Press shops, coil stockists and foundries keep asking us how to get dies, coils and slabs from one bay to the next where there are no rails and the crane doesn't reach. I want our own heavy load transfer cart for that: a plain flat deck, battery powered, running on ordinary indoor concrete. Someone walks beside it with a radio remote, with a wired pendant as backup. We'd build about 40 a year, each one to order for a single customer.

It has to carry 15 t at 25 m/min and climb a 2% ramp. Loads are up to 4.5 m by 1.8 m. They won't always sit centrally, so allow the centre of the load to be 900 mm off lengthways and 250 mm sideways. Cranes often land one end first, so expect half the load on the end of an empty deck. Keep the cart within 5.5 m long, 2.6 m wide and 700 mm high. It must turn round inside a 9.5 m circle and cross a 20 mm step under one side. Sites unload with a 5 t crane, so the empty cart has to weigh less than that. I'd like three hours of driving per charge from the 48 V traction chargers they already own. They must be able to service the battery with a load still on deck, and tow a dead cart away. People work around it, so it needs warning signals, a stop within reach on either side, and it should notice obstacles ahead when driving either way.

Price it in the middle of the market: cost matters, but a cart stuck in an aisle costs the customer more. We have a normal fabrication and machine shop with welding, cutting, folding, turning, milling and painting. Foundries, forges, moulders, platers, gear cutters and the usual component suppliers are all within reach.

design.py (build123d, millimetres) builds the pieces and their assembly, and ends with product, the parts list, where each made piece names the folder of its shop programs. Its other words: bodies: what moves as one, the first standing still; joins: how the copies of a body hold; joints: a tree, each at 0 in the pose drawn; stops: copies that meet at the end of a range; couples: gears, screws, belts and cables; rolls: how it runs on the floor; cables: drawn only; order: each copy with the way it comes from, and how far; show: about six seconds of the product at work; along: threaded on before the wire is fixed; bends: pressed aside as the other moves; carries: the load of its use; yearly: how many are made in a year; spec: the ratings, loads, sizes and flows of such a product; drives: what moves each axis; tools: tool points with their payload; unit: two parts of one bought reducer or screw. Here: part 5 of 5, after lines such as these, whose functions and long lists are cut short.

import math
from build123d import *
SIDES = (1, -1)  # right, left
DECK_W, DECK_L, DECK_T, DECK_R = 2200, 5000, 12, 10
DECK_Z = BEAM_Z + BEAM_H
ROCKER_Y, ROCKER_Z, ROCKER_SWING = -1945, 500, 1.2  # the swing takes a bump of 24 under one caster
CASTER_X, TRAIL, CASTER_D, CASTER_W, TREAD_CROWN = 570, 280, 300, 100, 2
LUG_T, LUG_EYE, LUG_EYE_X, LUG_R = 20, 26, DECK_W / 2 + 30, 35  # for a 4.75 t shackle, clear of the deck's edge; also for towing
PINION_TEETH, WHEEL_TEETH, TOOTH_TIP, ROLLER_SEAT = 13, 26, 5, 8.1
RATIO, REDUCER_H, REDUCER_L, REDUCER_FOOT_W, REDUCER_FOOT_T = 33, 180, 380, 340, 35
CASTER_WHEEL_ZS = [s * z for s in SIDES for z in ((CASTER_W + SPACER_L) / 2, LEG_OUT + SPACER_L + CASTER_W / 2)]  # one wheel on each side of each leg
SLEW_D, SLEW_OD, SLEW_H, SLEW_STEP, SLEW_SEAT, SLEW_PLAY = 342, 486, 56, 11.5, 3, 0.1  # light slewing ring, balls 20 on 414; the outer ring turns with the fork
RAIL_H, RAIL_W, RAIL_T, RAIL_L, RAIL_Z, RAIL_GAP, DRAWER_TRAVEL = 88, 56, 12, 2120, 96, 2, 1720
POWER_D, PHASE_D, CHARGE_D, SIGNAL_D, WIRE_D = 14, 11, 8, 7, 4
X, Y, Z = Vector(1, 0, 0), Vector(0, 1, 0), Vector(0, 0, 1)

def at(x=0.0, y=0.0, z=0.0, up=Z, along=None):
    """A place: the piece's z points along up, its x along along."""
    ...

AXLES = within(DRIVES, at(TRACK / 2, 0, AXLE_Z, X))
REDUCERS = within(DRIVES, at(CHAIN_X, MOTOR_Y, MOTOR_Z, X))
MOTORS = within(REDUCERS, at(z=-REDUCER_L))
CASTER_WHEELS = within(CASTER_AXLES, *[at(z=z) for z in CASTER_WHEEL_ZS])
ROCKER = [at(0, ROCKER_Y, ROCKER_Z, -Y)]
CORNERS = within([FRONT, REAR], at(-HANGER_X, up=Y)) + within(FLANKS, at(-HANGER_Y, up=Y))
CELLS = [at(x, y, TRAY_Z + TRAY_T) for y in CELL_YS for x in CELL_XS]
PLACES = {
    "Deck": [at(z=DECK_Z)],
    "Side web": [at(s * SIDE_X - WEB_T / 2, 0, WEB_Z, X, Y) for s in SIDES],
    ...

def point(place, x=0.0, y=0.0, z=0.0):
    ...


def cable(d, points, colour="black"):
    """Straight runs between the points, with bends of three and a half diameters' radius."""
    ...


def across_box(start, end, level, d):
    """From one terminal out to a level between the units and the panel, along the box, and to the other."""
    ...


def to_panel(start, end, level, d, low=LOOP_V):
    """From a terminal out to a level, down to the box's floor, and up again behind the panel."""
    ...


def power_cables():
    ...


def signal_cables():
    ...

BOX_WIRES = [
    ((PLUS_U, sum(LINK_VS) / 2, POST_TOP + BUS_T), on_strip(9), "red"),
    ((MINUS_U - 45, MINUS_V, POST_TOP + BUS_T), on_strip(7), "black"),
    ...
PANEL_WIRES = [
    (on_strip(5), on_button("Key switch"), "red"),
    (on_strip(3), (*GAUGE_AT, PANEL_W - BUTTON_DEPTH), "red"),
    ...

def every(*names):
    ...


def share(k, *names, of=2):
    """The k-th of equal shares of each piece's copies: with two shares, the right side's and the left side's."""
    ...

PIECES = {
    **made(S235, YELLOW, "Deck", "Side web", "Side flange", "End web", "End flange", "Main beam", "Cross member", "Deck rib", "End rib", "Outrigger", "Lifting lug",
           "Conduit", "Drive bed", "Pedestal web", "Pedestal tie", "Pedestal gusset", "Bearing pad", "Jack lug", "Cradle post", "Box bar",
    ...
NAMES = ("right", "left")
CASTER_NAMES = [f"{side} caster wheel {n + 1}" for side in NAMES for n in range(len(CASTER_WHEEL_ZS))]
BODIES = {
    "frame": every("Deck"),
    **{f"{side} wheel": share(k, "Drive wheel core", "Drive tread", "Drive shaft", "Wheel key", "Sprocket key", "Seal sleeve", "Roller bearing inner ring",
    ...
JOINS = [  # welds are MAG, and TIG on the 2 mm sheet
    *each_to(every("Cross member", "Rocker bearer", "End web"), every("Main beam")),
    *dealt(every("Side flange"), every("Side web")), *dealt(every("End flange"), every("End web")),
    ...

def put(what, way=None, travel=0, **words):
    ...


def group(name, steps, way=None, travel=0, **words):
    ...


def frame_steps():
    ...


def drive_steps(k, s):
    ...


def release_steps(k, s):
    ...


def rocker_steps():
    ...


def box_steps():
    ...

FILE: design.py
def battery_steps():
    yield put("Battery tray-1")
    for k, s in enumerate(SIDES):
        yield put(share(k, "Tray end"), s * X, 50)
        yield put(share(k, "Tray foot"), s * X, 50)
    yield put(every("Tray key", "Edge trim"), Z, 60)
    yield put(every("Lead cleat"), Y, 30)
    yield put(every("Cleat screw"), -Y, 30)
    for k in range(len(CELLS)):
        yield put(share(k, "Cell", "Filler cap", of=len(CELLS)), Z, 400)
    yield put(every("Short link", "Long link", "Main fuse"), Z, 60)
    for name in ("Battery lug", "Pole screw"):
        yield put(every(name), Z, 60)


def drawer_steps():
    def roller(n, way):
        return [put(f"Track roller-{n}", way, 70), put(f"Roller nut-{n}", -way, 40)]

    yield put("Drawer rail-1")
    yield put(every("Drawer tie"), -Y, 50)
    yield put("Drawer rail-2", -Y, 50)
    yield put(every("Tray guide"), Z, 80)
    yield put("Drawbar-1", X, 50)
    for k, s in enumerate(SIDES):
        yield put(f"Roller block-{k + 3}", s * Y, 50)
    for k, s in enumerate(SIDES):
        yield from roller(k + 3, s * Y)
    yield from group("battery", list(battery_steps()), Z, 400)
    yield put(every("Tray washer"), Z, 400)
    yield put(every("Tray bolt"), Z, 400)
    for k, s in enumerate(SIDES):
        yield from group(f"cradle rail {k + 1}", [put(share(k, "Cradle rail")), put([f"Roller block-{k + 1}", f"Drawer stop-{k + 1}"], -s * Y, 50), *roller(k + 1, -s * Y)], s * Y, 80)
    yield put(every("Drawer bolt"), X, 40)


def skirt_steps():
    for k, (end, out) in enumerate((("Front", -Y), ("Rear", Y))):
        for n, (unit, parts) in enumerate((("Beacon", ("Beacon base", "Beacon lens")), ("Sensor", ("Sensor body", "Sensor hood")))):
            panel, plug = f"{end} {unit.lower()} skirt", 4 + 2 * n + k
            yield from group(panel.lower(), [
                put(every(panel)), put(share(k, f"{unit} bracket"), out, 120), put(share(k, f"{unit} bracket screw"), out, 20), put(share(k, f"{unit} bracket nut"), -out, 110),
                put(share(k, *parts), -out, 120), put(share(2 * n + k, "Shelf screw", of=4), -Z, 30),
                put(every("Signal plug")[plug], PLACES["Signal plug"][plug].z_axis.direction, 25)], out, 180)
    for k, s in enumerate(SIDES):
        yield put(share(k, "Side skirt", "Battery skirt") + every(f"{NAMES[k].capitalize()} drive skirt"), s * X, 50)
    for cover, place in zip(every("Corner cover"), CORNERS):
        yield put(cover, (point(place, -1, -1) - point(place)).normalized(), 90)
    for out in (-Y, Y, X, -X):
        yield put([screw for screw, place in zip(every("Skirt screw"), PLACES["Skirt screw"]) if place.z_axis.direction == out], out, 40)


ORDER = [
    *frame_steps(),  # the frame lies on its back until the running gear is on
    *[step for k, s in enumerate(SIDES) for step in drive_steps(k, s)],
    *[step for k, s in enumerate(SIDES) for step in release_steps(k, s)],
    *group("rocker", list(rocker_steps()), -Z, 600),
    put(every("Thrust washer"), -Z, 560),
    *group("rocker pin", [put("Rocker pin-1"), put("Grease nipple-5", Y, 20), put("Grease nipple-6", -Y, 20)], path=[Y * 410, -Z * 540]),
    put("Keeper plate-1", -Z, 480),
    put(every("Keeper bolt"), -Y, 50),
    *group("control box", list(box_steps()), -Z, 460),
    put(every("Box bolt"), -Z, 440),
    put(every("Battery socket", "Battery plug"), -Z, 440),  # the plug hangs on the battery's leads and is mated once the tray is in
    put(every("Socket screw"), -Z, 450),
    *group("battery drawer", list(drawer_steps()), X, RAIL_L + 100),
    *[put(share(k, "Rail bolt"), s * Y, 80) for k, s in enumerate(SIDES)],
    *skirt_steps(),
]


def hinge(name, on, moves, place, axis, **words):
    return {"name": name, "type": "hinge", "on": on, "moves": moves, "at": point(place), "axis": axis, **words}


PAYLOAD_KG = 15000
MOTOR_TORQUE, MOTOR_PEAK, MOTOR_RPM, EFFICIENCY = 19.1, 45, 1500, 0.88  # the drivers are limited to 170 A: 1,400 N m at the reducer
GEARING = RATIO * WHEEL_TEETH / PINION_TEETH  # 66:1, so 25 m/min
WHEEL_TORQUE, WHEEL_PEAK = (round(torque * GEARING * EFFICIENCY, -2) for torque in (MOTOR_TORQUE, MOTOR_PEAK))

product = {
    "name": "Trackless heavy load transfer cart, 15 t",
    "yearly": 40,
    "pieces": PIECES,
    "bodies": BODIES,
    "joins": JOINS,
    "joints": [
        *[hinge(f"{side} {part}", "frame", f"{side} {part}", places[k], X) for k, side in enumerate(NAMES) for part, places in (("wheel", AXLES), ("output", REDUCERS), ("rotor", MOTORS))],
        hinge("rocker", "frame", "rocker", ROCKER[0], Y, range=[-ROCKER_SWING, ROCKER_SWING], holds_by="load"),  # the floor under the casters sets it
        *[hinge(f"{side} swivel", "rocker", f"{side} fork", PLACES["Slewing ring inner"][k] * at(z=SLEW_H / 2), Z) for k, side in enumerate(NAMES)],
        *[hinge(name, f"{NAMES[k // len(CASTER_WHEEL_ZS)]} fork", name, CASTER_WHEELS[k], X) for k, name in enumerate(CASTER_NAMES)],
    ],
    "stops": [{"joint": "rocker", "at": -s * ROCKER_SWING, "between": ["Rocker sole-1", f"Rocker stop-{k + 1}"]} for k, s in enumerate(SIDES)],
    "bends": [*zip(every("Rocker spring"), every("Spring seat"))],
    "couples": [
        *[{"follows": f"{side} output", "drive": f"{side} wheel", "ratio": WHEEL_TEETH / PINION_TEETH, "between": share(k, "Motor sprocket", "Wheel sprocket"), "belt": f"Chain-{k + 1}"}
          for k, side in enumerate(NAMES)],
        *[{"follows": f"{side} rotor", "drive": f"{side} output", "ratio": RATIO, "between": share(k, "Reducer input", "Reducer output"), "unit": True} for k, side in enumerate(NAMES)],
    ],
    "drives": [{"joint": f"{side} wheel", "by": share(k, "Motor stator", "Motor rotor"), "rated": WHEEL_TORQUE, "peak": WHEEL_PEAK,
                "speed": round(6 * MOTOR_RPM / GEARING), "brake": True} for k, side in enumerate(NAMES)],
    "rolls": {"along": -Y, "wheels": [*zip(("right wheel", "left wheel"), every("Drive tread")), *zip(CASTER_NAMES, every("Caster tread"))]},
    "tools": [{"on": "Deck-1", "at": [0, 0, DECK_Z + DECK_T], "payload_kg": PAYLOAD_KG}],
    "carries": [{"on": ["Deck-1"], "newtons": round(9.81 * PAYLOAD_KG)}],
    # 48 V traction rail: 24 cells, 330 Ah; 145 A rated, 340 A peak. From the 200 A slow fuse on the plus pole, 50 mm2 leads run by the 350 A connector,
    #   the main switch and the contactor to the bus bars. The charging socket is tapped ahead of the main switch by its own 63 A fuse (16 mm2).
    # 48 V control rail: 4 A from the main switch by the strip's 10 A fuse and the key switch to the charge gauge, the converter and the precharge resistor.
    # 24 V rail: from the converter (10 A) to the safety relay, and to the relay board and its 8 A fuse, 5.8 A in all; the board feeds the PLC, and the PLC receiver and sensors.
    # Motors: each has its driver (80 A rated, limited to 170 A), three orange 25 mm2 phases, and a grey Hall cable. Its fan is on its shaft.
    # Brakes: relays K2 and K3, 1.7 A each, by a grey cable to the motor's terminal box; a 15 V clamp lets them set quickly. Contactor coil: K1, 0.5 A.
    # Beacons: K4, 0.4 A each, a grey cable each. Obstacle sensors: PLC inputs, a grey cable each.
    # The strip's feed and the precharge wires are single cores; every other control and signal cable carries its own return.
    # Stop loop, yellow, two channels: the nine emergency stops, both brake release switches, pendant and radio lie in series on the safety relay,
    #   so the cart cannot start with a brake drawn off. The bridging plug stands in for the pendant while the cart runs by radio,
    #   and the mode selector bridges the radio while it runs by pendant.
    # Safety relay: one contact feeds K1 to K3, two enable the drivers, one feeds the precharge resistor; open, the drivers stop, the contactor drops and
    #   both brakes set. The start button resets it through the contactor's mirror contact, and the PLC closes K1 after 2 s of precharge.
    # Charging: the plug opens the socket's pilot contact, which lies in the feed of K1 to K3, so the cart cannot drive off.
    "cables": [*power_cables(), *signal_cables(), *[cable(WIRE_D, across_box(a, b, 92 + 4.5 * (k % 10), WIRE_D), colour) for k, (a, b, colour) in enumerate(BOX_WIRES)],
               *[cable(WIRE_D, to_panel(a, b, 90 + 4.5 * (k % 6), WIRE_D), colour) for k, (a, b, colour) in enumerate(PANEL_WIRES)]],
    "order": ORDER,
    "show": [
        {"light": True, "seconds": 0.4},
        {"move": {"roll": 1000}, "seconds": 2.4},
        {"move": {"roll": 1000 - 2 * TRAIL, "right swivel": 180, "left swivel": 180}, "seconds": 1.2},
        {"move": {"roll": 0}, "seconds": 2},
    ],
    "spec": {
        "size": [2 * (LUG_EYE_X + LUG_R), DECK_L, DECK_Z + DECK_T],
        "grams": 4400000,
        "volts": 48,
        "watts": 6000,
    },
}
